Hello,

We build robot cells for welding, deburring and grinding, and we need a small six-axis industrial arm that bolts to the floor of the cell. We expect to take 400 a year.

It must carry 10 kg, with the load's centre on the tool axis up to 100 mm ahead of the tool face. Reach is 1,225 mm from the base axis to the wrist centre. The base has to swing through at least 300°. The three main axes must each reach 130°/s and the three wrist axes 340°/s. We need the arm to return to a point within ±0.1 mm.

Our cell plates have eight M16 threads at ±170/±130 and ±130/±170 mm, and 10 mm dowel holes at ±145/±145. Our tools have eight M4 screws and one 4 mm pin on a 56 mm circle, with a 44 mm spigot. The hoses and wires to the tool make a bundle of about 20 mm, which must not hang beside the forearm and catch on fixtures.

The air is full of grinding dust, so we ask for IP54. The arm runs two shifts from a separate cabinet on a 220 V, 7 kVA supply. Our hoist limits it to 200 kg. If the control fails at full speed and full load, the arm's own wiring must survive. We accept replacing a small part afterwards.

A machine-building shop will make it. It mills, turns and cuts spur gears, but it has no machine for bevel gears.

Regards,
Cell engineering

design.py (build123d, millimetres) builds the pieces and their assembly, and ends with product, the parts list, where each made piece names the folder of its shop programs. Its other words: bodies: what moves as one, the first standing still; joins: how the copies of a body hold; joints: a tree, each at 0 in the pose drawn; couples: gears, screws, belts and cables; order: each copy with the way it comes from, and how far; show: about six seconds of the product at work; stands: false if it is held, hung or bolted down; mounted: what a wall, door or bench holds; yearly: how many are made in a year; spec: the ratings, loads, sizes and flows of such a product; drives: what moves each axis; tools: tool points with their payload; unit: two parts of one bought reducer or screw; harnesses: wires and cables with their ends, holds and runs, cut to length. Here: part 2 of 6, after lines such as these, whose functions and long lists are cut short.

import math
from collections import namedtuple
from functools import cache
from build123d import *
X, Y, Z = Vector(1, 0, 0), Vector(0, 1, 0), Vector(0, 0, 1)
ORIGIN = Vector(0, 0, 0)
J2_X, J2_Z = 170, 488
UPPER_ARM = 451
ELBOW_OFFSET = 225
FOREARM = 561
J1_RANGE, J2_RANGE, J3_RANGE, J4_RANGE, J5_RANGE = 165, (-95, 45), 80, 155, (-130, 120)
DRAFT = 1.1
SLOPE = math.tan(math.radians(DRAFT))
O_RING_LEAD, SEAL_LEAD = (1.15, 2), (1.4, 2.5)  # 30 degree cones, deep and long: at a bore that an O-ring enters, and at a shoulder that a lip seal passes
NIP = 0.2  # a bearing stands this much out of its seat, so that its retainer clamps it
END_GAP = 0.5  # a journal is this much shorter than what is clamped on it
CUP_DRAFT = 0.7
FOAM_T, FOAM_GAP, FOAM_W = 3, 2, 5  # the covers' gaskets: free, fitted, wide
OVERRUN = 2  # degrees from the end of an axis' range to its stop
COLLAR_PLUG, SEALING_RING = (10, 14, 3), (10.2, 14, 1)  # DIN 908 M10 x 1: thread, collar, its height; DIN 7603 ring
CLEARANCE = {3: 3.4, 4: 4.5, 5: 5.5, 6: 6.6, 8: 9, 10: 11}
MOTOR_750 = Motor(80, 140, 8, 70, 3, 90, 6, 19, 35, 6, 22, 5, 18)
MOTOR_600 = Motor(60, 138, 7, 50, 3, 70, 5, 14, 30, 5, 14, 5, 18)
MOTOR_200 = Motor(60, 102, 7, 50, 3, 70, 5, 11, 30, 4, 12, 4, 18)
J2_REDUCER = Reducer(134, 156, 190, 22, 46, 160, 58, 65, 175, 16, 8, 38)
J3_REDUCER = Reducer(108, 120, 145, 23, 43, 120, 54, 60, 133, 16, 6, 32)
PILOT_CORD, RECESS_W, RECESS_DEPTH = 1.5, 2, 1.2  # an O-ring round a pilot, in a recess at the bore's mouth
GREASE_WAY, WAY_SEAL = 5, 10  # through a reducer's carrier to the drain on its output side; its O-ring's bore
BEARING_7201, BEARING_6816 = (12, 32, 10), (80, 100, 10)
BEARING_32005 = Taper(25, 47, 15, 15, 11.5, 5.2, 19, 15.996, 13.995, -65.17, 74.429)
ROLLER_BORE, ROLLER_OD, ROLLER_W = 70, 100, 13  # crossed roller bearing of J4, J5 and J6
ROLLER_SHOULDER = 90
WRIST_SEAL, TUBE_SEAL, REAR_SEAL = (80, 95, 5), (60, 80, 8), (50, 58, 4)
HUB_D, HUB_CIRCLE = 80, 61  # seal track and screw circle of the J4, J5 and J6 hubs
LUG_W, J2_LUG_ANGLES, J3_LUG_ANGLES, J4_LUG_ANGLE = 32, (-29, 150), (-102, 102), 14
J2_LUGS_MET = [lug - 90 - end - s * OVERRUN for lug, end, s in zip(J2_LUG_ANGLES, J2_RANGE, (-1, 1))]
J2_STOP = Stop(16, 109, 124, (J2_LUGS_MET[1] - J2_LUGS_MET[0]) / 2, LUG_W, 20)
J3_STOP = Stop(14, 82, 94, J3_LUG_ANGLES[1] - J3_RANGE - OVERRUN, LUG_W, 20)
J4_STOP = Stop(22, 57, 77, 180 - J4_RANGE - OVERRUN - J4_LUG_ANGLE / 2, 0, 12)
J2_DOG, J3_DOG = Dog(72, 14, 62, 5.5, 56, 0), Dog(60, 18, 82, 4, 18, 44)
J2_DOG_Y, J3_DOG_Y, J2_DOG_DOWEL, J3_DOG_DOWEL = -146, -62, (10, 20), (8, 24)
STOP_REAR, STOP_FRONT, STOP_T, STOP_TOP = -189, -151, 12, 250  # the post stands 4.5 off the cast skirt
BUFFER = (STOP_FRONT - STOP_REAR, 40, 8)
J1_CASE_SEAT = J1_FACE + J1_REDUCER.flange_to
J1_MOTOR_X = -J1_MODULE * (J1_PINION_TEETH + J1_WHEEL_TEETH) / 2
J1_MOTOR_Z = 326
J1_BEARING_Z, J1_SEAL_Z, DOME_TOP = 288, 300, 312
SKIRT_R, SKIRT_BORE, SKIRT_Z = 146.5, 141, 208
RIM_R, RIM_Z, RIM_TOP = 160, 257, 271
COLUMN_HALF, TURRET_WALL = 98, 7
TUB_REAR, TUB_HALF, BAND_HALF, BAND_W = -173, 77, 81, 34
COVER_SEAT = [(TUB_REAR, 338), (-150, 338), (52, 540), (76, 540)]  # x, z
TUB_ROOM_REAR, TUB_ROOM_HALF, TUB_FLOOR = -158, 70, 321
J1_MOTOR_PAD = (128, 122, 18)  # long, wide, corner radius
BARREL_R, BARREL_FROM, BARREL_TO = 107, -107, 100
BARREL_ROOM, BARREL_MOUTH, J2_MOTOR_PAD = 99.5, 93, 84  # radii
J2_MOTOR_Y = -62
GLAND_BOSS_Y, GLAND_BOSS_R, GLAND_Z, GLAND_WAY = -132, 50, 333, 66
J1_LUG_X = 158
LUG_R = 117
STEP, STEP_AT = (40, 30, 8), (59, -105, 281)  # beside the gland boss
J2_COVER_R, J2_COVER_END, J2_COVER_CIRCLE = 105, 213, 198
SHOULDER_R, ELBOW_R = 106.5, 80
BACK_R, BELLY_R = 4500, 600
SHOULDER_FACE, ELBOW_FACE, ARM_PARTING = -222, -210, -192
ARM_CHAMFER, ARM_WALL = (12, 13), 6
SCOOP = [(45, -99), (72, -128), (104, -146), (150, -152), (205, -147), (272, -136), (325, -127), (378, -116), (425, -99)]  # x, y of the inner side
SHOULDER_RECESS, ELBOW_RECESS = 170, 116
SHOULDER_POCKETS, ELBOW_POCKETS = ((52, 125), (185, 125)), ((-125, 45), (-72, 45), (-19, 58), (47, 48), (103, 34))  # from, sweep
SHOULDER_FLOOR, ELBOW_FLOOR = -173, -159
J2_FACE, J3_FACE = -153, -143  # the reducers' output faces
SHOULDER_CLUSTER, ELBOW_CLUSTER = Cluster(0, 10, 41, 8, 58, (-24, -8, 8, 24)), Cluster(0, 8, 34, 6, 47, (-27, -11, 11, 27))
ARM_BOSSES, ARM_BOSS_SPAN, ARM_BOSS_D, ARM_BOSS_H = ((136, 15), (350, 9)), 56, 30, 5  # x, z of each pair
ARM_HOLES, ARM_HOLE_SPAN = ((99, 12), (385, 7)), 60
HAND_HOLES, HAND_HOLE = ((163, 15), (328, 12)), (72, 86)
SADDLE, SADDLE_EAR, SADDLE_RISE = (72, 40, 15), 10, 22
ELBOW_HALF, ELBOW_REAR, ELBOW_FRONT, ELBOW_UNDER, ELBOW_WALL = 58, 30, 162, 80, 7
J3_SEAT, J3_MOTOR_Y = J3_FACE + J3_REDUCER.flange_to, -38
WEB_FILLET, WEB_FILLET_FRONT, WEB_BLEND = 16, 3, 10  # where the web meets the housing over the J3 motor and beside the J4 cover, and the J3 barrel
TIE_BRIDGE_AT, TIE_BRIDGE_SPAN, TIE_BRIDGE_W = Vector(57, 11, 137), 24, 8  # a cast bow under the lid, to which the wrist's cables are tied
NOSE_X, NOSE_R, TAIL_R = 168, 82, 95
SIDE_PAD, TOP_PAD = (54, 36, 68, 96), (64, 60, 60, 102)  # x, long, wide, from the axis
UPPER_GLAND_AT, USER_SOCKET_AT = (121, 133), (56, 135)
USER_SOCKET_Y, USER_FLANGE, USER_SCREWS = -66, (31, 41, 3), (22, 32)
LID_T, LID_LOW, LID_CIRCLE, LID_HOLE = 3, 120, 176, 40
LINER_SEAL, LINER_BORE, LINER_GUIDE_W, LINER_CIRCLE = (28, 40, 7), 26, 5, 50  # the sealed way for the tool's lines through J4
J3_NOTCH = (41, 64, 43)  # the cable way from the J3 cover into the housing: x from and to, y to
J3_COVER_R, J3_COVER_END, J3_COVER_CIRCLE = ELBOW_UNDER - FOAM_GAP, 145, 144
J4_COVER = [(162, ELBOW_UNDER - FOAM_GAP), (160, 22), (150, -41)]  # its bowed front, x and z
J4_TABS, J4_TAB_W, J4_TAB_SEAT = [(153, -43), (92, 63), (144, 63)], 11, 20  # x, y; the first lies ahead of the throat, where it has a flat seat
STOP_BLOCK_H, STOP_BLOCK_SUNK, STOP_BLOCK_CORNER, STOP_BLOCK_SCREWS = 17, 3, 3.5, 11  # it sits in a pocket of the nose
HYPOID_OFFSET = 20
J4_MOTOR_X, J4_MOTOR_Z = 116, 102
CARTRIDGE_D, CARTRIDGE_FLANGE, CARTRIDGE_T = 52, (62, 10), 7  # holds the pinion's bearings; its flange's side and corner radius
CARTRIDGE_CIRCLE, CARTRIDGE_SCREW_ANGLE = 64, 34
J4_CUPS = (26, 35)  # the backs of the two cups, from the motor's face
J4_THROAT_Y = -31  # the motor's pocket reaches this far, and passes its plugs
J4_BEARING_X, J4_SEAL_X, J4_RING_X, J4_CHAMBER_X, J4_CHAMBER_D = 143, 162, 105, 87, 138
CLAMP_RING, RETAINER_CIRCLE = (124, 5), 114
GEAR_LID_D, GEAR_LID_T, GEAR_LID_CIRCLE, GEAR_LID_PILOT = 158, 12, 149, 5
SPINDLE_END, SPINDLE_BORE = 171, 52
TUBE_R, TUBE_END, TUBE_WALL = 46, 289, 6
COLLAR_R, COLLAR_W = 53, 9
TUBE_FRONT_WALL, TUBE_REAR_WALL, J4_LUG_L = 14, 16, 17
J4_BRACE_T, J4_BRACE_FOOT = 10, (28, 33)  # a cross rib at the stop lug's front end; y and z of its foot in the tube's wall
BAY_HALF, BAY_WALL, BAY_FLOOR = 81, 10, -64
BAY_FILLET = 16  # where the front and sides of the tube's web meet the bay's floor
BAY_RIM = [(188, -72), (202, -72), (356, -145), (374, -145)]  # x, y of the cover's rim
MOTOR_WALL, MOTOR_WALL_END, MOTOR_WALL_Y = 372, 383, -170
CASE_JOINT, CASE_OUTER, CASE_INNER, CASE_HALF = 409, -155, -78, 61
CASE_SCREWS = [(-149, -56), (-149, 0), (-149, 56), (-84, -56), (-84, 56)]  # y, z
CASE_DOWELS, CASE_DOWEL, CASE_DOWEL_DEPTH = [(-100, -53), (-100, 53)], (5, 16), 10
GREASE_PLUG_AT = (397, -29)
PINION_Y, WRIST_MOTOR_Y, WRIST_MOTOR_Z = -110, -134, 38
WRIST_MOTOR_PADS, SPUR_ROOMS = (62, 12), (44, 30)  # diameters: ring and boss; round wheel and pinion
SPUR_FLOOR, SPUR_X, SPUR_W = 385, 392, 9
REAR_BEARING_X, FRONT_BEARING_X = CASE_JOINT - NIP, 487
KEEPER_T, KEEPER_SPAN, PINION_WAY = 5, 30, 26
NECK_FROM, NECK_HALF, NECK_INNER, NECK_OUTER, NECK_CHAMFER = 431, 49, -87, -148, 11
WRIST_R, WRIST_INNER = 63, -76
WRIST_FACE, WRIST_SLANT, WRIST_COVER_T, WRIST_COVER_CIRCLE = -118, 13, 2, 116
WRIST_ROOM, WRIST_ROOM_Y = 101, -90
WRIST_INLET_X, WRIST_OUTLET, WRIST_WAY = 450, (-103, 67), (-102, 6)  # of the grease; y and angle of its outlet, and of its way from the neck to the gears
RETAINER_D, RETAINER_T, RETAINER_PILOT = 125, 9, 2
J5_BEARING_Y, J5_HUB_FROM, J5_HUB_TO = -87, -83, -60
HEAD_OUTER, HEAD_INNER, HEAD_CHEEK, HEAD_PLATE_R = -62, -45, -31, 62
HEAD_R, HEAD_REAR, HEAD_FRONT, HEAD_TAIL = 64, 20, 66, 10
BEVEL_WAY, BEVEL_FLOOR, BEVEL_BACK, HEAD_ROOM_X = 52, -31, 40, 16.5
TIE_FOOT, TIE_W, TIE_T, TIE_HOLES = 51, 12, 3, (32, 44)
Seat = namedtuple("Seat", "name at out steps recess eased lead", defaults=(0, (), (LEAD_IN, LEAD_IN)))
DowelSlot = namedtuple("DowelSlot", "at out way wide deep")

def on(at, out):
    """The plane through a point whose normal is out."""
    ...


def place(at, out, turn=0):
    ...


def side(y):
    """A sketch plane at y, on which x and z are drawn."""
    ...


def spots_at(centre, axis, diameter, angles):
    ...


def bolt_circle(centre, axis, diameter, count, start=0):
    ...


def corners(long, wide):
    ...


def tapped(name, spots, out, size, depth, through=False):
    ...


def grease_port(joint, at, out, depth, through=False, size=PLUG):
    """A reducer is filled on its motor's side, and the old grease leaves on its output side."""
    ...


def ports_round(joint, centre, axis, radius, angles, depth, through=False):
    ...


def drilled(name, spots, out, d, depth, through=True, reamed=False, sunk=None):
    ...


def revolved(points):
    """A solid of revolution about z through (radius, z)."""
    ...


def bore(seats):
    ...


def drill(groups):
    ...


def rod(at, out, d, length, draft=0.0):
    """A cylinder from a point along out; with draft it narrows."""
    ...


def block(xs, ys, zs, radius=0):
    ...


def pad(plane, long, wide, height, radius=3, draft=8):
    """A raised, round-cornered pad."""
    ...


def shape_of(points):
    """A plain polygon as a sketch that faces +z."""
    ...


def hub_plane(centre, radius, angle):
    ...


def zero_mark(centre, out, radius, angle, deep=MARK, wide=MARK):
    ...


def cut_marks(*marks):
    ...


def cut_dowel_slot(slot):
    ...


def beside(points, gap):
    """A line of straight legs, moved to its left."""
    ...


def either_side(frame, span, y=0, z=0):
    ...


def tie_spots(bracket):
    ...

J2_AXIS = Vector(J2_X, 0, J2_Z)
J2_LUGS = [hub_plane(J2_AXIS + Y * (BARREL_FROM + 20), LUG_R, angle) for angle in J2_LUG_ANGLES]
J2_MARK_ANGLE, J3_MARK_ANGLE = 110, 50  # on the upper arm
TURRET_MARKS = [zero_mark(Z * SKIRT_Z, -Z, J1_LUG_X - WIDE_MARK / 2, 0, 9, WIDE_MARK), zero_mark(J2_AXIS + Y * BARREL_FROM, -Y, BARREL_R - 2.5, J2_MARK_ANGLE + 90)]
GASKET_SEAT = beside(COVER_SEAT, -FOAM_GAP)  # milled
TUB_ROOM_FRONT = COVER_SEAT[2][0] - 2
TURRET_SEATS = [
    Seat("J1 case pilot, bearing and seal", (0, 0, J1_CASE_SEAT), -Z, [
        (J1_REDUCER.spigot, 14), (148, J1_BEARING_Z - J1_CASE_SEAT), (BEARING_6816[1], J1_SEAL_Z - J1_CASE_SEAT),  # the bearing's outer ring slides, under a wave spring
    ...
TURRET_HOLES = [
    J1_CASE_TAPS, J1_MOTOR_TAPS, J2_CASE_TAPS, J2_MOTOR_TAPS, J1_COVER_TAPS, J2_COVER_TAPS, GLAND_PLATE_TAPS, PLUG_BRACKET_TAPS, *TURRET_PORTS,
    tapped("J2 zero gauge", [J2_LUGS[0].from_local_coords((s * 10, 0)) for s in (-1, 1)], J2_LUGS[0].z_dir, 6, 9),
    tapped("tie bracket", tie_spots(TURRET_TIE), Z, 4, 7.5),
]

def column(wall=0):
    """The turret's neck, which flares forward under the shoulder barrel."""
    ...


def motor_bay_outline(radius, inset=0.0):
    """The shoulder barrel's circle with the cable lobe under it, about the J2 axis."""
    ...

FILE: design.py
@cache
def turret_skin():
    (rear, low), (knee, _), (brow, high), (front, _) = GASKET_SEAT
    with BuildPart() as tub:  # holds the J1 motor
        with BuildSketch(Plane.XZ):
            with BuildLine():
                under = ThreePointArc((rear - 1, 310), (-152, 292), (-138, RIM_Z + 8))
                Polyline(under @ 1, (60, RIM_Z + 8), (110, 420), (110, high + 20), (rear - 1, high + 20), under @ 0)
            make_face()
        extrude(amount=TUB_HALF, both=True, taper=DRAFT)
        with BuildSketch(Plane.XZ):  # the band under the cover
            add(shape_of([(rear - 1.5, 309), (knee + BAND_W, 309), (112, 309 + 112 - knee - BAND_W), (112, high + 22), (rear - 1.5, high + 22)]))
        extrude(amount=BAND_HALF, both=True, taper=DRAFT)
        with BuildSketch(Plane.XZ):
            add(shape_of([(rear - 10, low), (knee, low), (brow, high), (front - 1, high), (front - 1, high + FOAM_GAP), (130, high + FOAM_GAP), (130, high + 40), (rear - 10, high + 40)]))
        extrude(amount=COLUMN_HALF, both=True, mode=Mode.SUBTRACT)
    with BuildPart() as skin:
        add(place(J2_AXIS, Y, 180) * revolved([(0, BARREL_FROM), (BARREL_R + BARREL_FROM * SLOPE, BARREL_FROM), (BARREL_R, 0), (BARREL_R - BARREL_TO * SLOPE, BARREL_TO), (0, BARREL_TO)]))
        add(column())
        add(Rot(0, 0, 180) * revolved([(0, SKIRT_Z), (SKIRT_R, SKIRT_Z), (SKIRT_R, RIM_Z - 2), (RIM_R, RIM_Z), (RIM_R, RIM_TOP - 2), (RIM_R - 3, RIM_TOP), (0, RIM_TOP + 12)]))
        add(tub.part)
        extrude(-(on(J2_AXIS, -Y) * motor_bay_outline(J2_COVER_R, -1.5)).face(), amount=BARREL_TO, taper=DRAFT)  # cable lobe
        with BuildSketch(side(10 - TUB_HALF)):  # gland boss
            with Locations((0, GLAND_Z)):
                Circle(GLAND_BOSS_R + 1)
                Rectangle(2 * GLAND_BOSS_R + 2, GLAND_Z - RIM_TOP + 4, align=(Align.CENTER, Align.MAX))
        extrude(amount=10 - TUB_HALF - GLAND_BOSS_Y, taper=DRAFT)
        with BuildSketch(Plane.XY.offset(SKIRT_Z - 2)):  # J1 stop lug, whose flanks meet the buffers square
            stop = math.radians(180 - J1_RANGE - OVERRUN)
            add(shape_of([(x, s * (x * math.sin(stop) - STOP_T / 2 - BUFFER[2]) / math.cos(stop)) for s in (-1, 1) for x in (SKIRT_R - 4, J1_LUG_X)[::-s]]))
        extrude(amount=RIM_Z - SKIRT_Z + 4)
        split(bisect_by=Plane.XY.offset(SKIRT_Z))
        for lug, long in zip(J2_LUGS, (34, 23.5)):  # the rear one ends beside the J1 cover's flange
            add(pad(Plane(lug.location * Pos((long - 34) / 2, 0, 0)), long, LUG_W, 15, 2, 0))
        add(pad(on(STEP_AT, -Y), *STEP, 6))
    return skin.part


@cache
def turret_room():
    """Motor tub, cable room and motor barrel, which open into each other"""
    floor = RIM_TOP + 3
    with BuildPart() as room:
        add(column(TURRET_WALL))
        split(bisect_by=Plane.XY.offset(floor))
        add(block((-30, 100), (1 - TUB_ROOM_HALF, TUB_ROOM_HALF - 1), (floor + 10, COVER_SEAT[2][1] - 16), 6))
        add(rod(J2_AXIS - Y * 120, Y, 2 * BARREL_R - 2, 240), mode=Mode.SUBTRACT)
        add(rod((0, 0, floor - 1), Z, 168, DOME_TOP - floor + 1, 12), mode=Mode.SUBTRACT)  # dome over the centre gear
        add(block((-60, J1_MOTOR_X + J1_MOTOR_PAD[0] / 2 + 3), (-COLUMN_HALF, COLUMN_HALF), (floor - 1, TUB_FLOOR)), mode=Mode.SUBTRACT)
        with BuildSketch(Plane.XY.offset(TUB_FLOOR)):
            with Locations(((TUB_ROOM_REAR + TUB_ROOM_FRONT) / 2, 0)):
                RectangleRounded(TUB_ROOM_FRONT - TUB_ROOM_REAR, 2 * TUB_ROOM_HALF, 26)
        extrude(amount=COVER_SEAT[2][1] - TUB_FLOOR + 1)
        add(pad(on((J1_MOTOR_X, 0, J1_MOTOR_Z), Z), *J1_MOTOR_PAD[:2], J1_MOTOR_Z - TUB_FLOOR + 1, J1_MOTOR_PAD[2]), mode=Mode.SUBTRACT)
        relief = J2_MOTOR_Y - 5
        add(place(J2_AXIS, Y) * revolved([(0, J2_MOTOR_Y), (J2_MOTOR_PAD, J2_MOTOR_Y), (J2_MOTOR_PAD + 3, relief), (BARREL_ROOM - 3, relief), (BARREL_ROOM, J2_MOTOR_Y),
                                         (BARREL_ROOM, BARREL_TO - 24), (BARREL_MOUTH, BARREL_TO - 16), (BARREL_MOUTH, BARREL_TO + 10), (0, BARREL_TO + 10)]))
        add(block((J2_X - 125, J2_X - 30), (-45, TUB_ROOM_HALF + 0.5), (J2_Z - 135, J2_Z - 36), 10))  # cable ways to the J2 motor
        add(block((J2_X - 94, J2_X - 32), (40, BARREL_TO + 20), (J2_Z - 138, J2_Z - 30), 14))
        add(place((0, GLAND_BOSS_Y, GLAND_Z), Y) * revolved([(0, -10), (GLAND_WAY / 2, -10), (GLAND_WAY / 2, 14), (GLAND_BOSS_R - 9, 19), (GLAND_BOSS_R - 9, 54), (GLAND_WAY / 2, 68), (0, 68)]))
    return room.part


@cache
def turret_gear_rooms():
    """The skirt with the J1 gear chamber over it, and the J2 grease chamber"""
    with BuildPart() as room:
        add(revolved([(0, SKIRT_Z - 10), (SKIRT_BORE, SKIRT_Z - 10), (SKIRT_BORE, RIM_Z - 2), (SKIRT_BORE - 6, RIM_Z + 6), (122, RIM_Z + 6), (115, RIM_Z), (114, J1_CASE_SEAT), (0, J1_CASE_SEAT)]))
        add(block((105, RIM_R), (-12, 12), (J1_CASE_SEAT + 5, RIM_TOP)), mode=Mode.SUBTRACT)  # rib round the grease way
        add(block((60, 98), (-8, 8), (J1_CASE_SEAT + 11, RIM_TOP - 2), 2))  # where it ends
        add(block((-133, -60), (-69, 69), (RIM_TOP + 3, J1_MOTOR_Z - 23), 9))
        add(rod(J2_AXIS + Y * (BARREL_FROM - 10), Y, 134, J2_MOTOR_Y - 15 - BARREL_FROM + 10, 5))
    return room.part


def make_turret():
    with BuildPart() as turret:
        add(turret_skin())
        add(turret_room(), mode=Mode.SUBTRACT)
        add(turret_gear_rooms(), mode=Mode.SUBTRACT)
        bore(TURRET_SEATS)
        drill(TURRET_HOLES)
        cut_marks(*TURRET_MARKS)
    return turret.part


# ======================================================================== upper arm
ARM_FACE = Plane(origin=(0, SHOULDER_FACE, 0), x_dir=(UPPER_ARM, ELBOW_FACE - SHOULDER_FACE, 0), z_dir=(ELBOW_FACE - SHOULDER_FACE, -UPPER_ARM, 0))
J3_AXIS = Vector(UPPER_ARM, 0, 0)
SHOULDER_END, ELBOW_END = BARREL_FROM - 1, J3_SEAT - 1
J2_GAUGE_ANGLE = 162
J2_DOG_PLACE = Rot(0, 90 - sum(J2_LUGS_MET) / 2, 0) * Pos(0, J2_DOG_Y, J2_STOP.low)
J2_DOG_SEAT = Plane(J2_DOG_PLACE * Pos(0, 0, (J2_STOP.high - J2_STOP.low) / 2) * Rot(-90, 0, 0))
J2_DOG_PAD, J2_DOG_PAD_IN = (J2_DOG.foot + 2, 36), 10  # long, wide; its middle lies nearer to the hub than the dog's
J2_DOG_TAPS = tapped("J2 dog", either_side(J2_DOG_SEAT.location, J2_DOG.screws), Y, 8, 13)
J2_DOG_PIN = drilled("J2 dog's dowel", [J2_DOG_SEAT.origin], Y, J2_DOG_DOWEL[0], J2_DOG_DOWEL[1] / 2 + 2, through=False, reamed=True)
SADDLE_SEATS = [Vector(x, round(ARM_FACE.from_local_coords((x, z)).Y) + ARM_WALL + 1, z) for x, z in ARM_BOSSES]


def cluster_spots(cluster, centre, axis):
    """The large and the small screws of a reducer's three clusters."""
    thirds = [cluster.turn + 120 * k for k in range(3)]
    return spots_at(centre, axis, 2 * cluster.large_r, thirds), spots_at(centre, axis, 2 * cluster.small_r, [a + b for a in thirds for b in cluster.spread])


def cluster_holes(name, cluster, centre, out, depth):
    return [drilled(f"{name} M{size}", spots, out, CLEARANCE[size], depth) for size, spots in zip((cluster.large, cluster.small), cluster_spots(cluster, centre, out))]


ARM_MARKS = [zero_mark(Y * SHOULDER_END, Y, BARREL_R - 2.5, J2_MARK_ANGLE), zero_mark(J3_AXIS + Y * ELBOW_END, Y, ELBOW_R - 1, J3_MARK_ANGLE)]
ARM_SEATS = [
    Seat("J2 output pilot", (0, SHOULDER_END, 0), Y, [(J2_REDUCER.flange + 4, 35), (J2_REDUCER.output, SHOULDER_END - J2_FACE)]),
    Seat("J3 output pilot", J3_AXIS + Y * ELBOW_END, Y, [(J3_REDUCER.flange + 2, 32), (J3_REDUCER.output, ELBOW_END - J3_FACE)]),
]
SHOULDER_HOLES = cluster_holes("shoulder", SHOULDER_CLUSTER, Y * SHOULDER_FLOOR, -Y, J2_FACE - SHOULDER_FLOOR)
ELBOW_HUB_HOLES = cluster_holes("elbow", ELBOW_CLUSTER, J3_AXIS + Y * ELBOW_FLOOR, -Y, J3_FACE - ELBOW_FLOOR)
J2_DRAIN, J3_DRAIN = (88, [-172]), (84, [-60])  # circle and angle of the screws that close the reducers' drains
J2_DRAIN_TAP = tapped("J2 drain", spots_at(Y * SHOULDER_FLOOR, Y, *J2_DRAIN), -Y, 8, J2_FACE - SHOULDER_FLOOR, through=True)
J3_DRAIN_TAP = tapped("J3 drain", spots_at(J3_AXIS + Y * ELBOW_FLOOR, Y, *J3_DRAIN), -Y, 6, J3_FACE - ELBOW_FLOOR, through=True)
SADDLE_TAPS = tapped("conduit saddles", [seat + Z * (s * ARM_BOSS_SPAN / 2) for seat in SADDLE_SEATS for s in (-1, 1)], Y, 6, ARM_WALL + ARM_BOSS_H + 2, through=True)
ARM_DRILLINGS = [
    *SHOULDER_HOLES, *ELBOW_HUB_HOLES, J2_DRAIN_TAP, J3_DRAIN_TAP, SADDLE_TAPS, J2_DOG_TAPS, J2_DOG_PIN,
    tapped("dress pack", [ARM_FACE.from_local_coords((x, z + s * ARM_HOLE_SPAN / 2)) for x, z in ARM_HOLES for s in (-1, 1)], -Y, 10, ARM_WALL + 1, through=True),
    tapped("J2 zero gauge", spots_at(Y * -171, Y, 2 * LUG_R - 4, [J2_GAUGE_ANGLE]), -Y, 8, 14),
]


def arm_outline(inset):
    """Two hubs, joined by a slightly bowed back and a hollow belly."""
    def touching(radius, sign):
        a, b = radius + sign * SHOULDER_R, radius + sign * ELBOW_R
        x = (a * a - b * b + UPPER_ARM ** 2) / (2 * UPPER_ARM)
        centre = Vector(x, -math.sqrt(a * a - x * x))
        return [centre + (Vector(at, 0) - centre).normalized() * (radius + sign * inset) for at in (0, UPPER_ARM / 2, UPPER_ARM)]
    back, belly = touching(BACK_R, -1), touching(BELLY_R, 1)
    with BuildSketch() as outline:
        with BuildLine():
            ThreePointArc(*belly)
            ThreePointArc(belly[2], (UPPER_ARM + ELBOW_R - inset, 0), back[2])
            ThreePointArc(*back[::-1])
            ThreePointArc(back[0], (inset - SHOULDER_R, 0), belly[0])
        make_face()
    return outline.sketch


def arm_scoop(wall=0):
    with BuildPart() as scoop:
        with BuildSketch():
            with BuildLine():
                curve = Spline(*[(x, y - wall) for x, y in SCOOP])
                Polyline(curve @ 1, (SCOOP[-1][0], 0), (SCOOP[0][0], 0), curve @ 0)
            make_face()
        extrude(amount=2 * SHOULDER_R, both=True)
    return scoop.part


def j2_dog_boss():
    """Carries the J2 dog, beside the shoulder hub"""
    return pad(Plane(J2_DOG_SEAT.location * Pos(0, J2_DOG_PAD_IN)), *J2_DOG_PAD, 22, 2, DRAFT)


@cache
def arm_skin():
    wide, deep = ARM_CHAMFER
    with BuildPart() as scoop:
        add(arm_scoop())
        add(rod(Y * ARM_PARTING, Y, 2 * SHOULDER_R + 1, 100, DRAFT), mode=Mode.SUBTRACT)
        add(rod(J3_AXIS + Y * ARM_PARTING, Y, 2 * ELBOW_R + 1, 100, DRAFT), mode=Mode.SUBTRACT)
    with BuildPart() as skin:
        for plane, inset in ((ARM_FACE, wide), (ARM_FACE.offset(-deep), 0.9), (side(ARM_PARTING), 0), (side(ELBOW_END), (ELBOW_END - ARM_PARTING) * SLOPE)):
            with BuildSketch(plane):
                add(arm_outline(inset))
        loft(ruled=True)
        add(scoop.part, mode=Mode.SUBTRACT)
        add(rod(Y * SHOULDER_END, Y, 3 * SHOULDER_R, 20), mode=Mode.SUBTRACT)
        for x, z in ARM_BOSSES:
            add([rod(ARM_FACE.from_local_coords((x, z + s * ARM_BOSS_SPAN / 2, -1)), -Y, ARM_BOSS_D + 2, ARM_BOSS_H + 1, 10) for s in (-1, 1)])
        add(pad(hub_plane(Y * -148, LUG_R + 7, J2_GAUGE_ANGLE), 46, 20, 22, 2, draft=DRAFT))
        add([pad(hub_plane(J3_AXIS + Y * (ELBOW_END - 23), ELBOW_R + 8, angle), 40, LUG_W, 13, draft=0) for angle in J3_LUG_ANGLES])
        add(j2_dog_boss())
    return skin.part


@cache
def arm_recesses():
    with BuildPart() as recesses:
        for centre, face, floor, d in ((ORIGIN, SHOULDER_FACE, SHOULDER_FLOOR, SHOULDER_RECESS), (J3_AXIS, ELBOW_FACE, ELBOW_FLOOR, ELBOW_RECESS)):
            add(rod(centre + Y * (face - 5), Y, d, floor - face + 5, DRAFT))
        for centre, face, d, spans in ((ORIGIN, SHOULDER_FACE, SHOULDER_RECESS, SHOULDER_POCKETS), (J3_AXIS, ELBOW_FACE, ELBOW_RECESS, ELBOW_POCKETS)):
            for start, sweep in spans:  # pockets behind the rim, between ribs
                with BuildSketch(Plane(origin=centre, x_dir=X.rotate(Axis.Y, -start), z_dir=Z.rotate(Axis.Y, -start))):
                    with Locations((d / 2, face + 22)):
                        RectangleRounded(20, 26, 5)
                revolve(axis=Axis(centre, -Y), revolution_arc=sweep)
    return recesses.part


@cache
def arm_room():
    """The hollow between the hubs, its windows into the recesses and two hand holes."""
    with BuildPart() as room:
        with BuildSketch(ARM_FACE.offset(-ARM_WALL)):
            add(arm_outline(ARM_WALL + 8))
        for plane in (ARM_FACE.offset(-ARM_WALL - 9), side(ELBOW_END - 12)):
            with BuildSketch(plane):
                add(arm_outline(ARM_WALL + 0.5))
        loft(ruled=True)
        add(block((55, UPPER_ARM - 45), (-250, 0), (-150, 150)), mode=Mode.INTERSECT)
        add(arm_scoop(ARM_WALL + 1), mode=Mode.SUBTRACT)
        for centre, recess, hub, face in ((ORIGIN, SHOULDER_RECESS, SHOULDER_R, J2_FACE), (J3_AXIS, ELBOW_RECESS, ELBOW_R + 1, J3_FACE)):
            add(place(centre, Y, 90) * revolved([(0, -250), (recess / 2 + 6, -250), (recess / 2 + 6, face - 12), (hub, face + 2), (hub, 0), (0, 0)]), mode=Mode.SUBTRACT)
        for (x, z), deep in zip(ARM_HOLES, (36, 38)):
            add(ARM_FACE.location * block((x - 45, x + 45), (z - 39, z + 39), (-ARM_WALL - 0.5, -ARM_WALL - deep), 3))
        for x, z in HAND_HOLES:
            with BuildSketch(side(-90)):
                with Locations((x, z)):
                    RectangleRounded(*HAND_HOLE, 12)
            extrude(amount=78 if x < UPPER_ARM / 2 else 60)
        for seat in SADDLE_SEATS:
            add(pad(on(seat, Y), SADDLE[2] + 3, SADDLE[0] + 2, 4), mode=Mode.SUBTRACT)
        add(j2_dog_boss(), mode=Mode.SUBTRACT)
    return room.part


def make_upper_arm():
    with BuildPart() as arm:
        add(arm_skin())
        add(arm_recesses(), mode=Mode.SUBTRACT)
        add(arm_room(), mode=Mode.SUBTRACT)
        bore(ARM_SEATS)
        drill(ARM_DRILLINGS)
        cut_marks(*ARM_MARKS)
    return arm.part


# ======================================================================== elbow housing
J4_AXIS = Vector(0, 0, ELBOW_OFFSET)
J4_MOTOR_AT = Vector(J4_MOTOR_X, HYPOID_OFFSET, J4_MOTOR_Z)
CARTRIDGE_SEAT = J4_MOTOR_AT + Z * CARTRIDGE_T
J4_POCKET = (CARTRIDGE_FLANGE[0] + 1, HYPOID_OFFSET + (CARTRIDGE_FLANGE[0] + 1) / 2 - J4_THROAT_Y, 9)  # in x, in y, corner radius
J4_POCKET_AT = Vector(J4_MOTOR_X, J4_THROAT_Y + J4_POCKET[1] / 2, CARTRIDGE_SEAT.Z)
J3_COVER_ANGLES = (-44, -136, 150)
J3_DOG_PLACE = Pos(0, J3_DOG_Y, J3_STOP.low) * Rot(0, 0, 180)
J3_DOG_TAPS = tapped("J3 dog", either_side(J3_DOG_PLACE, J3_DOG.screws, J3_DOG.foot_h / 2), Z, 8, 20)
J3_DOG_PINS = drilled("J3 dog's dowels", either_side(J3_DOG_PLACE, J3_DOG.dowels, J3_DOG.foot_h / 2), Z, J3_DOG_DOWEL[0], 16, through=False, reamed=True)
J3_DOG_FLAT = (J3_DOG.foot + 8, 18)  # milled across the barrel by the side of a cutter: its way and its diameter
J3_DOG_FLAT_AT = Vector(0, J3_DOG_Y + 1, J3_STOP.low + J3_DOG_FLAT[1] / 2)
STOP_BLOCK = (J4_STOP.wide, J4_STOP.high - J4_STOP.low, STOP_BLOCK_CORNER)
STOP_BLOCK_PLACE = place(J4_AXIS + Vector(NOSE_X - STOP_BLOCK_SUNK, 0, -(J4_STOP.low + J4_STOP.high) / 2), X)
J4_MARK_ANGLE = 0
ELBOW_MARKS = [zero_mark(Y * J3_SEAT, -Y, ELBOW_R - 1, J3_MARK_ANGLE + 90), zero_mark(J4_AXIS + X * NOSE_X, X, COLLAR_R - 0.5, J4_MARK_ANGLE, 3)]
J3_LAND = on((0, J3_MOTOR_Y, ELBOW_UNDER), Z.rotate(Axis.X, -CUP_DRAFT))  # faces the J3 cover's top round the cable way
LID_SPOTS = [(p.X, p.Y) for p in spots_at(ORIGIN, Z, LID_CIRCLE, (-35, 5, 60, 120, 175, 215))] + [(s * 42, LID_LOW + 6 - ELBOW_OFFSET) for s in (-1, 1)]
ELBOW_SEATS = [
    Seat("J3 case pilot", Y * J3_SEAT, -Y, [(J3_REDUCER.spigot, 13)], lead=O_RING_LEAD),
    Seat("J3 motor pilot", Y * J3_MOTOR_Y, Y, [(MOTOR_750.spigot, 23)], RECESS_DEPTH),  # right through: it is cut in line with the case pilot
    Seat("J4 gear chamber and bearing", J4_AXIS + X * J4_CHAMBER_X, -X, [
        (J4_CHAMBER_D, J4_BEARING_X + NIP - J4_CHAMBER_X), (ROLLER_OD, J4_BEARING_X + ROLLER_W - J4_CHAMBER_X), (ROLLER_SHOULDER, J4_SEAL_X - J4_CHAMBER_X)], RECESS_DEPTH),
    Seat("J4 seal", J4_AXIS + X * NOSE_X, X, [(WRIST_SEAL[1], NOSE_X - J4_SEAL_X)]),
    Seat("J4 cartridge", CARTRIDGE_SEAT, -Z, [(CARTRIDGE_D, J4_CUPS[1] + BEARING_32005.cup_w + END_GAP - CARTRIDGE_T), (46, 63)], RECESS_DEPTH),
    Seat("user socket", (USER_SOCKET_AT[0], USER_SOCKET_Y, USER_SOCKET_AT[1]), -Y, [(22, 17)]),
]
J3_CASE_TAPS = tapped("J3 case", bolt_circle(Y * J3_SEAT, Y, J3_REDUCER.circle, J3_REDUCER.screws, 180 / J3_REDUCER.screws), -Y, 6, 17)
J3_MOTOR_TAPS = tapped("J3 motor", bolt_circle(Y * J3_MOTOR_Y, Y, MOTOR_750.circle, 4, 45), Y, 6, 14)
J3_COVER_TAPS = tapped("J3 cover", spots_at(Y * J3_MOTOR_Y, Y, J3_COVER_CIRCLE, J3_COVER_ANGLES), Y, 4, 10)

J4_MOTOR_TAPS = tapped("J4 motor", bolt_circle(CARTRIDGE_SEAT, Z, MOTOR_600.circle, 4, 45), -Z, 5, 12.5)
CARTRIDGE_TAPS = tapped("J4 cartridge", bolt_circle(CARTRIDGE_SEAT, Z, CARTRIDGE_CIRCLE, 4, CARTRIDGE_SCREW_ANGLE), -Z, 3, 7.5)
J4_COVER_TAPS = tapped("J4 cover", [(x, y, J4_COVER[0][1]) for x, y in J4_TABS], -Z, 4, 9.5)
CLAMP_RING_TAPS = tapped("J4 clamp ring", bolt_circle(J4_AXIS + X * (J4_BEARING_X + NIP), X, RETAINER_CIRCLE, 8), -X, 4, 9)
GEAR_LID_TAPS = tapped("J4 gear lid", bolt_circle(J4_AXIS + X * J4_CHAMBER_X, X, GEAR_LID_CIRCLE, 6, 15), -X, 4, 10)
LID_TAPS = tapped("elbow lid", [J4_AXIS + Vector(ELBOW_REAR, y, z) for y, z in LID_SPOTS], -X, 4, 9)
STOP_BLOCK_TAPS = tapped("J4 stop block", either_side(STOP_BLOCK_PLACE, STOP_BLOCK_SCREWS), X, 5, 13.5)
USER_TAPS = tapped("user socket", [(USER_SOCKET_AT[0] + x, USER_SOCKET_Y, USER_SOCKET_AT[1] + z) for x, z in corners(*USER_SCREWS)], -Y, 4, 9)
UPPER_GLAND_TAP = tapped("upper gland", [(UPPER_GLAND_AT[0], -ELBOW_HALF, UPPER_GLAND_AT[1])], -Y, 32, ELBOW_WALL + 1, through=True)
ELBOW_PORTS = [*ports_round("J3", Y * -72, Y, ELBOW_R, [170], 32), *ports_round("J4", J4_AXIS + X * 124, X, 86, (0, 45), 19, through=True)]
ELBOW_HOLES = [J3_CASE_TAPS, J3_MOTOR_TAPS, J3_COVER_TAPS, J4_MOTOR_TAPS, CARTRIDGE_TAPS, J4_COVER_TAPS, CLAMP_RING_TAPS, GEAR_LID_TAPS, LID_TAPS, STOP_BLOCK_TAPS,
               USER_TAPS, UPPER_GLAND_TAP, *ELBOW_PORTS, J3_DOG_TAPS, J3_DOG_PINS]


def under_housing(radius=WEB_FILLET):
    """The room for two motors, between the web and the housing."""
    return block((-200, 300), (J3_MOTOR_Y, 300), (-200, ELBOW_UNDER), radius)


@cache
def elbow_skin():
    with BuildSketch(Plane.XZ) as profile:
        with BuildLine():
            throat = ThreePointArc((62, -30), (96, 32), (142, 74))
            Polyline(throat @ 1, (ELBOW_FRONT + 1, ELBOW_UNDER - 2), (ELBOW_FRONT + 1, ELBOW_OFFSET), (ELBOW_REAR - 2, ELBOW_OFFSET), (ELBOW_REAR - 2, 104), (-48, 62), throat @ 0)
        make_face()
        fillet(profile.vertices().sort_by_distance((ELBOW_REAR, 104))[0], 14)
    with BuildPart() as blend:  # from the J3 barrel to the web
        with BuildSketch():
            with BuildLine():
                arc = RadiusArc((-ELBOW_R - WEB_BLEND, 0.1 - ELBOW_HALF), (0.5 - ELBOW_R, -ELBOW_HALF - WEB_BLEND), WEB_BLEND + 2)
                Polyline(arc @ 1, (0.5 - ELBOW_R, 0.1 - ELBOW_HALF), arc @ 0)
            make_face()
        revolve(axis=Axis.Y)
        extrude(profile.sketch, amount=ELBOW_HALF + WEB_BLEND + 1, taper=DRAFT, mode=Mode.INTERSECT)
    with BuildPart() as skin:
        extrude(profile.sketch, amount=ELBOW_HALF, both=True, taper=DRAFT)
        chamfer([e for e in skin.edges() if e.center().X > ELBOW_FRONT - 2 and abs(e.center().Y) > ELBOW_HALF - 1], 5)
        with BuildSketch(Plane.XZ) as barrel:
            add(shape_of([(ELBOW_REAR - 5, ELBOW_OFFSET), (NOSE_X, ELBOW_OFFSET), (NOSE_X, ELBOW_OFFSET + NOSE_R), (ELBOW_REAR - 5, ELBOW_OFFSET + TAIL_R + 0.5)]))
            fillet(barrel.vertices().sort_by_distance((NOSE_X, ELBOW_OFFSET + NOSE_R))[0], 3)
        revolve(axis=Axis(J4_AXIS, X))
        add(block((0, ELBOW_REAR), (-110, 110), (LID_LOW - 6, 340)), mode=Mode.SUBTRACT)  # the lid's face
        with BuildSketch(side(0)):  # under the J3 dog; it also backs the web's fillet
            with Locations((0, J3_STOP.low + 3.2)):
                RectangleRounded(J3_DOG.foot + 5, 25, 3, align=(Align.CENTER, Align.MAX))
        extrude(amount=J3_DOG.foot_h + 1 - J3_DOG_Y, taper=DRAFT)
        add(under_housing(), mode=Mode.SUBTRACT)
        add(split(under_housing(WEB_FILLET_FRONT), Plane.YZ.offset(J3_COVER_R), mode=Mode.PRIVATE), mode=Mode.SUBTRACT)
        add(block((-200, 0), (J3_MOTOR_Y + WEB_FILLET, 100), (0, 200), WEB_FILLET), mode=Mode.SUBTRACT)
        add(rod(Y * J3_MOTOR_Y, -Y, 2 * ELBOW_R + 1, J3_MOTOR_Y - J3_SEAT, DRAFT))
        add(blend.part)
        for (x, long, wide, high), out in ((SIDE_PAD, -Y), (SIDE_PAD, Y), (TOP_PAD, Z)):
            add(pad(on(J4_AXIS + X * x + out * high, out), long, wide, 20, 5))
        add(pad(on((USER_SOCKET_AT[0], USER_SOCKET_Y, USER_SOCKET_AT[1]), -Y), USER_FLANGE[0] + 1, USER_FLANGE[1] + 1, 10))
        for x, y in J4_TABS[1:]:  # bosses for the J4 cover's far tabs
            add(pad(on((x, y + 6, ELBOW_UNDER + 6), Y), 13, 19, y + 6.5 - ELBOW_HALF, 1, DRAFT))
        add(J3_LAND.location * block((J3_NOTCH[0] - 8, J3_NOTCH[1] + 8), (-2, J3_NOTCH[2] - J3_MOTOR_Y + 8), (0, 4)))
    return skin.part


def tie_bridge():
    x, y, z = TIE_BRIDGE_AT
    with BuildPart() as bow:
        with BuildSketch(Plane.XY.offset(z)):
            with Locations((ELBOW_REAR, y)):
                RectangleRounded(2 * (x - ELBOW_REAR) + TIE_BRIDGE_W, TIE_BRIDGE_SPAN + 2 * TIE_BRIDGE_W, TIE_BRIDGE_W + 3)
                RectangleRounded(2 * (x - ELBOW_REAR) - TIE_BRIDGE_W, TIE_BRIDGE_SPAN, 3, mode=Mode.SUBTRACT)
        extrude(amount=TIE_BRIDGE_W / 2, both=True)
        fillet(bow.edges().filter_by(Plane.XY), 2)
    return bow.part


@cache
def elbow_room():
    """Cable room behind and under the J4 gears, and the J3 grease chamber"""
    half, shelf = ELBOW_HALF - ELBOW_WALL, CARTRIDGE_SEAT.Z + 19
    with BuildPart() as room:
        add(block((ELBOW_REAR + 14, ELBOW_FRONT - ELBOW_WALL), (-half, half), (ELBOW_UNDER + 14, ELBOW_OFFSET - 30), 6))
        add(block(J3_NOTCH[:2], (-30, J3_NOTCH[2] - 1), (ELBOW_UNDER - 20, ELBOW_UNDER + 34), 8))  # to the J3 motor
        add(block((0, 200), (-60, J3_MOTOR_Y + 7.5), (0, ELBOW_UNDER + 6)), mode=Mode.SUBTRACT)
        add(rod(J4_AXIS + X * J4_CHAMBER_X, X, GEAR_LID_D, 90), mode=Mode.SUBTRACT)
        add(rod(J4_MOTOR_AT, Z, CARTRIDGE_D + 11, 66), mode=Mode.SUBTRACT)
        add(block((J4_MOTOR_X - 20, 170), (HYPOID_OFFSET - 10, 60), (ELBOW_UNDER, 200)), mode=Mode.SUBTRACT)
        add(block((J4_MOTOR_X - 37, 170), (HYPOID_OFFSET - 33, 60), (ELBOW_UNDER, shelf), 4), mode=Mode.SUBTRACT)
        add(tie_bridge(), mode=Mode.SUBTRACT)
        add(place(J4_AXIS, X, 90) * revolved([(0, ELBOW_REAR - 10), (GEAR_LID_D / 2 + 3, ELBOW_REAR - 10), (GEAR_LID_D / 2 + 2, J4_CHAMBER_X), (0, J4_CHAMBER_X)]))
        add(rod(Y * (J3_SEAT - 1), Y, 108, J3_MOTOR_Y - 22 - J3_SEAT + 1, 3))
    return room.part


def make_elbow_housing():
    with BuildPart() as elbow:
        add(elbow_skin())
        add(elbow_room(), mode=Mode.SUBTRACT)
        for plane, size in ((on(J4_POCKET_AT, -Z), J4_POCKET), (Plane(STOP_BLOCK_PLACE), STOP_BLOCK)):
            with BuildSketch(plane):
                RectangleRounded(*size)
            extrude(amount=CARTRIDGE_SEAT.Z - ELBOW_UNDER, mode=Mode.SUBTRACT)
        with BuildSketch(on(J3_DOG_FLAT_AT, -Y)):
            SlotCenterToCenter(*J3_DOG_FLAT)
        extrude(amount=J3_DOG_Y - J3_SEAT, mode=Mode.SUBTRACT)
        add([rod(spot, -Z, J4_TAB_SEAT, 10) for spot in J4_COVER_TAPS.spots], mode=Mode.SUBTRACT)
        bore(ELBOW_SEATS)
        drill(ELBOW_HOLES)
        cut_marks(*ELBOW_MARKS)
    return elbow.part


# ======================================================================== forearm
WRIST_MOTORS = [Vector(MOTOR_WALL, WRIST_MOTOR_Y, s * WRIST_MOTOR_Z) for s in (1, -1)]  # J5, J6
WRIST_PINIONS = [Vector(0, PINION_Y, s * HYPOID_OFFSET) for s in (1, -1)]
FOREARM_TIE = place((234, BAY_RIM[0][1] - 3, TIE_T / 2), -Y, -90)  # its bracket stands over the cable window
BAY_SEAT = beside(BAY_RIM, FOAM_GAP)  # milled
LINER_SEAT = Seat("liner's seal", X * TUBE_END, X, [(LINER_SEAL[1], LINER_SEAL[2] + LINER_GUIDE_W), (LINER_SEAL[0] + 4, TUBE_FRONT_WALL + 1)])
FOREARM_MARK = zero_mark(X * (NOSE_X + 1), -X, COLLAR_R - 0.5, J4_MARK_ANGLE)
PLUG_SEAT, PLUG_SEAT_D = Vector(GREASE_PLUG_AT[0], CASE_OUTER + 1, GREASE_PLUG_AT[1]), 15
FOREARM_SEATS = [
    Seat("spindle pilot", X * (NOSE_X + 1), -X, [(HUB_D, SPINDLE_END - NOSE_X - 1), (SPINDLE_BORE, 20)]),
    *(Seat("wrist motor pilot", at, -X, [(MOTOR_200.spigot, 3.5), (28, SPUR_FLOOR - MOTOR_WALL + 1)], RECESS_DEPTH) for at in WRIST_MOTORS),
]
SPINDLE_TAPS = tapped("spindle", bolt_circle(X * SPINDLE_END, X, HUB_CIRCLE, 8, 22.5), -X, 5, 16, through=True)
WRIST_MOTOR_TAPS = tapped("wrist motors", [p for at in WRIST_MOTORS for p in bolt_circle(at, X, MOTOR_200.circle, 4, 45)], -X, 5, 8.2)._replace(depth=9.5)
CASE_TAPS = tapped("wrist case", [(CASE_JOINT, y, z) for y, z in CASE_SCREWS], X, 5, 15)
BAY_COVER_TAPS = tapped("forearm cover", [(x, y, s * z) for x, y, z in ((BAY_RIM[0][0] + 5, BAY_SEAT[0][1], 70), (BAY_RIM[2][0] + 8, BAY_SEAT[2][1], BAY_HALF - 4.5)) for s in (-1, 1)], -Y, 3, 10)
FOREARM_TIE_TAPS = tapped("tie bracket", tie_spots(FOREARM_TIE), -Y, 4, 6.2)
SPUR_PORT = grease_port("spur gears", (GREASE_PLUG_AT[0], PINION_Y - 4, CASE_HALF), Z, 21, through=True)
FOREARM_HOLES = [
    SPUR_PORT, FOREARM_TIE_TAPS, SPINDLE_TAPS, WRIST_MOTOR_TAPS, CASE_TAPS, BAY_COVER_TAPS,
    drilled("case dowels", [(CASE_JOINT, y, z) for y, z in CASE_DOWELS], X, CASE_DOWEL[0], CASE_DOWEL_DEPTH, through=False, reamed=True),
    grease_port("J5", PLUG_SEAT, -Y, 14, size=COLLAR_PLUG[0]),
]


def spur_pocket():
    """The outline, in y and z, of the room for the wrist's four spur gears."""
    with BuildSketch() as pocket:
        with Locations((PINION_Y, 0)):
            SlotCenterToCenter(2 * HYPOID_OFFSET, SPUR_ROOMS[0], rotation=90)
        with Locations(*[(at.Y, at.Z) for at in WRIST_MOTORS]):
            Circle(SPUR_ROOMS[1] / 2)
    return pocket.sketch


def wrist_motor_pads():
    """A ring and four bosses under each wrist motor."""
    with BuildSketch(Plane.YZ.offset(MOTOR_WALL)) as pads:
        for spots, d in zip((WRIST_MOTORS, WRIST_MOTOR_TAPS.spots), WRIST_MOTOR_PADS):
            with Locations(*[(spot.Y, spot.Z) for spot in spots]):
                Circle(d / 2)
    return pads.sketch


@cache
def forearm_skin():
    with BuildPart() as skin:
        with BuildSketch():  # motor bay, with the motors' wall at its front
            add(shape_of([(BAY_RIM[0][0] - 1.5, BAY_FLOOR + 1.5), (MOTOR_WALL_END + 1.5, BAY_FLOOR + 1.5), (MOTOR_WALL_END + 1.5, MOTOR_WALL_Y), (BAY_RIM[0][0] - 1.5, MOTOR_WALL_Y)]))
        extrude(amount=BAY_HALF, both=True, taper=DRAFT)
        with BuildSketch():
            add(shape_of([(170, BAY_SEAT[0][1]), *BAY_SEAT[1:3], (MOTOR_WALL, BAY_SEAT[3][1]), (MOTOR_WALL, -200), (170, -200)]))
        extrude(amount=100, both=True, mode=Mode.SUBTRACT)
        extrude(wrist_motor_pads(), amount=3, dir=X)
        with BuildSketch():  # spur gear case
            add(shape_of([(MOTOR_WALL + 2, CASE_INNER), (CASE_JOINT + 5, CASE_INNER), (CASE_JOINT + 5, CASE_OUTER), (MOTOR_WALL + 2, CASE_OUTER)]))
        extrude(amount=CASE_HALF, both=True, taper=DRAFT)
        split(bisect_by=Plane.YZ.offset(CASE_JOINT), keep=Keep.BOTTOM)
        with BuildSketch():  # web from the tube to the bay
            add(shape_of([(BAY_RIM[0][0], 0), (TUBE_END - 4, 0), (TUBE_END - 4, BAY_FLOOR - 2), (BAY_RIM[0][0], BAY_FLOOR - 2)]))
        extrude(amount=TUBE_R - 3, both=True, taper=DRAFT)
        fillet([e for e in skin.edges(Select.NEW) if e.center().X > BAY_RIM[1][0] and e.center().Y < BAY_FLOOR + 2], BAY_FILLET)
        add(place(ORIGIN, X) * revolved([(0, NOSE_X + 1), (COLLAR_R, NOSE_X + 1), (COLLAR_R, NOSE_X + 1 + COLLAR_W), (TUBE_R, NOSE_X + 15), (TUBE_R, TUBE_END - 2), (TUBE_R - TUBE_WALL, TUBE_END), (0, TUBE_END)]))
        with BuildSketch(Plane.YZ.offset(NOSE_X + 1)):  # the lug that meets the J4 buffer
            flare, neck = math.tan(math.radians(J4_LUG_ANGLE / 2)), J4_STOP.low - 1
            half = [(neck * flare + 7, TUBE_R - 4), (neck * flare, neck), (J4_STOP.high * flare, J4_STOP.high)]
            add(shape_of([*half, *[(-y, z) for y, z in half[::-1]]]))
        extrude(amount=J4_LUG_L)
        with BuildSketch(Plane.YZ.offset(NOSE_X + 1 + J4_LUG_L)):  # its brace, which passes ahead of the stop block
            half = [J4_BRACE_FOOT, half[-1]]
            add(shape_of([*half, *[(-y, z) for y, z in half[::-1]]]))
        extrude(amount=J4_BRACE_T)
    return skin.part


@cache
def forearm_room():
    """The tube's bore, the motor bay and the window between them"""
    with BuildPart() as room:
        with BuildSketch(Plane.YZ.offset(BAY_RIM[1][0])):
            with Locations((BAY_RIM[0][1] - 70, 0)):
                RectangleRounded(140, 2 * (BAY_HALF - BAY_WALL), 5)
        extrude(amount=BAY_RIM[3][0] - BAY_RIM[1][0])
        add(block((MOTOR_WALL, MOTOR_WALL_END), (BAY_SEAT[3][1], MOTOR_WALL_Y), (-BAY_HALF, BAY_HALF)), mode=Mode.SUBTRACT)  # the land for the wall's gasket
        extrude(wrist_motor_pads(), amount=3, dir=X, mode=Mode.SUBTRACT)
        add(pad(Plane(FOREARM_TIE * Pos(TIE_FOOT / 2, 0, 0)), TIE_FOOT + 2, TIE_W + 4, 4), mode=Mode.SUBTRACT)
        add(rod(X * (SPINDLE_END + TUBE_REAR_WALL), X, 2 * (TUBE_R - TUBE_WALL) - 1, TUBE_END - TUBE_FRONT_WALL - SPINDLE_END - TUBE_REAR_WALL))
        add(block((BAY_RIM[1][0] + 2, TUBE_END - TUBE_FRONT_WALL), (-90, 0), (-25, 25), 8))
    return room.part


def make_forearm():
    with BuildPart() as forearm:
        add(forearm_skin())
        add(forearm_room(), mode=Mode.SUBTRACT)
        extrude(Plane.YZ.offset(SPUR_FLOOR) * spur_pocket(), amount=CASE_JOINT - SPUR_FLOOR, dir=X, mode=Mode.SUBTRACT)
        add(rod(PLUG_SEAT, -Y, PLUG_SEAT_D, 5), mode=Mode.SUBTRACT)
        bore([*FOREARM_SEATS, LINER_SEAT])
        drill(FOREARM_HOLES)
        cut_marks(FOREARM_MARK)
    return forearm.part


# ======================================================================== wrist case, in the forearm's frame
J5_AXIS = Vector(FOREARM, 0, 0)
WRIST_COVER_SEAT = on(J5_AXIS + Y * WRIST_FACE, (-Y).rotate(Axis.Z, WRIST_SLANT))
WRIST_SEATS = [
    Seat("J5 bearing", J5_AXIS + Y * WRIST_INNER, Y, [(ROLLER_OD, WRIST_INNER - J5_BEARING_Y), (ROLLER_SHOULDER, WRIST_INNER - WRIST_ROOM_Y)], RECESS_DEPTH - NIP),
    *(Seat("pinion bearings", at + X * CASE_JOINT, -X, [(BEARING_7201[1], FRONT_BEARING_X + BEARING_7201[2] - CASE_JOINT), (PINION_WAY, 114)]) for at in WRIST_PINIONS),
]
CASE_SCREW_HOLES = drilled("case screws", [(CASE_JOINT, y, z) for y, z in CASE_SCREWS], -X, CLEARANCE[5], NECK_FROM - CASE_JOINT)
CASE_LAND, CASE_NOTCH, CASE_NOTCH_FLOOR = NECK_HALF + 1, (26, 16, 3.5), CASE_OUTER + 11  # milled seats for the screw heads
KEEPER_TAPS = tapped("bearing keeper", [(CASE_JOINT, PINION_Y + s * KEEPER_SPAN / 2, 0) for s in (-1, 1)], -X, 4, 9)
RETAINER_TAPS = tapped("J5 retainer", bolt_circle(J5_AXIS + Y * WRIST_INNER, Y, RETAINER_CIRCLE, 12), Y, 4, 9)
WRIST_COVER_TAPS = tapped("wrist cover", bolt_circle(WRIST_COVER_SEAT.origin, WRIST_COVER_SEAT.z_dir, WRIST_COVER_CIRCLE, 8), WRIST_COVER_SEAT.z_dir, 4, 10)
# Grease goes in at the neck, comes out between the two pinions at their meshes, and leaves on the far side of the rings
WRIST_PORTS = [grease_port("J5", (WRIST_INLET_X, NECK_INNER, 0), Y, 8, through=True), *ports_round("J5", J5_AXIS + Y * WRIST_OUTLET[0], Y, WRIST_R, WRIST_OUTLET[1:], 13, through=True)]
WRIST_GREASE_WAY = drilled("grease way", [(FOREARM - WRIST_ROOM / 2, WRIST_WAY[0], 0)], X.rotate(Axis.Z, -WRIST_WAY[1]), GREASE_WAY, 37)
WRIST_HOLES = [*WRIST_PORTS, WRIST_GREASE_WAY, CASE_SCREW_HOLES, KEEPER_TAPS, RETAINER_TAPS, WRIST_COVER_TAPS,
               drilled("case dowel", [(CASE_JOINT, *CASE_DOWELS[0])], -X, CASE_DOWEL[0], CASE_DOWEL_DEPTH, through=False, reamed=True)]
CASE_SLOT = DowelSlot(Vector(CASE_JOINT, *CASE_DOWELS[1]), -X, Z, CASE_DOWEL[0], CASE_DOWEL_DEPTH - 1)


@cache
def wrist_skin(stock=0):
    with BuildPart() as skin:
        for x, outer in ((NECK_FROM - 3, NECK_OUTER - 1), (FOREARM - 30, NECK_OUTER + 24)):  # the neck narrows toward the cover
            lean = NECK_HALF * SLOPE
            half = [(NECK_INNER - lean, NECK_HALF - 4), (NECK_INNER - 5, NECK_HALF), (outer + NECK_CHAMFER, NECK_HALF), (outer + lean, NECK_HALF - NECK_CHAMFER)]
            with BuildSketch(Plane.YZ.offset(x)):
                add(shape_of([(NECK_INNER, 0), *half, (outer, 0), *[(y, -z) for y, z in half[::-1]]]))
        loft(ruled=True)
        add(rod(J5_AXIS + Y * (WRIST_INNER + stock), -Y, 2 * WRIST_R, 66))
        add(rod(WRIST_COVER_SEAT.offset(stock).origin, WRIST_COVER_SEAT.z_dir, 2 * WRIST_R + 10, 40), mode=Mode.SUBTRACT)
        with BuildSketch():  # flange
            add(shape_of([(CASE_JOINT - 8, CASE_INNER), (NECK_FROM + 2, CASE_INNER), (NECK_FROM + 2, CASE_OUTER), (CASE_JOINT - 8, CASE_OUTER)]))
        extrude(amount=CASE_HALF, both=True, taper=DRAFT)
        split(bisect_by=Plane.YZ.offset(CASE_JOINT - stock))
    return skin.part


def wrist_room():
    """The grease room in the neck"""
    return block((NECK_FROM, FRONT_BEARING_X - 8), (PINION_Y - 17, PINION_Y + 16), (8 - NECK_HALF, NECK_HALF - 8), 9)


def case_notch():
    with BuildSketch(side(CASE_NOTCH_FLOOR)) as notch:
        with Locations((NECK_FROM + CASE_NOTCH[0] / 2, 0)):
            RectangleRounded(*CASE_NOTCH)
    return notch.sketch


def make_wrist_case():
    with BuildPart() as case:
        add(wrist_skin())
        add(wrist_room(), mode=Mode.SUBTRACT)
        add(rod(J5_AXIS + Y * WRIST_ROOM_Y, -Y, WRIST_ROOM, 50), mode=Mode.SUBTRACT)
        add([block((NECK_FROM, NECK_FROM + 10), (CASE_OUTER - 1, CASE_INNER + 1), (s * CASE_LAND, s * 70)) for s in (-1, 1)], mode=Mode.SUBTRACT)
        extrude(case_notch(), amount=15, mode=Mode.SUBTRACT)
        bore(WRIST_SEATS)
        drill(WRIST_HOLES)
        cut_dowel_slot(CASE_SLOT)
    return case.part


# ======================================================================== wrist head: x along J6, from the wrist centre
HEAD_SEATS = [
    Seat("J6 bearing and seal", X * HEAD_FRONT, X, [(ROLLER_OD, ROLLER_W - RETAINER_PILOT), (ROLLER_SHOULDER, HEAD_FRONT - HEAD_ROOM_X),
                                                    (REAR_SEAL[1], HEAD_FRONT - HEAD_ROOM_X + REAR_SEAL[2]), (REAR_SEAL[0] + 2, HEAD_FRONT - HEAD_TAIL + 2)], RECESS_DEPTH - NIP, [REAR_SEAL[1]]),
    Seat("J5 hub pilot", Y * HEAD_OUTER, -Y, [(HUB_D, J5_HUB_TO - HEAD_OUTER), (BEVEL_WAY, BEVEL_FLOOR - HEAD_OUTER)]),
]
HUB_TAPS = tapped("J5 hub", bolt_circle(Y * J5_HUB_TO, Y, HUB_CIRCLE, 8, 22.5), -Y, 5, 10.5)._replace(depth=12)
HEAD_CAP_TAPS = tapped("head cap", bolt_circle(X * HEAD_FRONT, X, RETAINER_CIRCLE, 8, 22.5), X, 4, 9)
HEAD_PORTS = ports_round("J6", X * 38, X, HEAD_R, (0, 105), 20, through=True)
HEAD_HOLES = [HUB_TAPS, HEAD_CAP_TAPS, *HEAD_PORTS]
J5_MARK_ANGLE = 165
HEAD_MARK = zero_mark(Y * HEAD_OUTER, -Y, RETAINER_D / 2, J5_MARK_ANGLE)
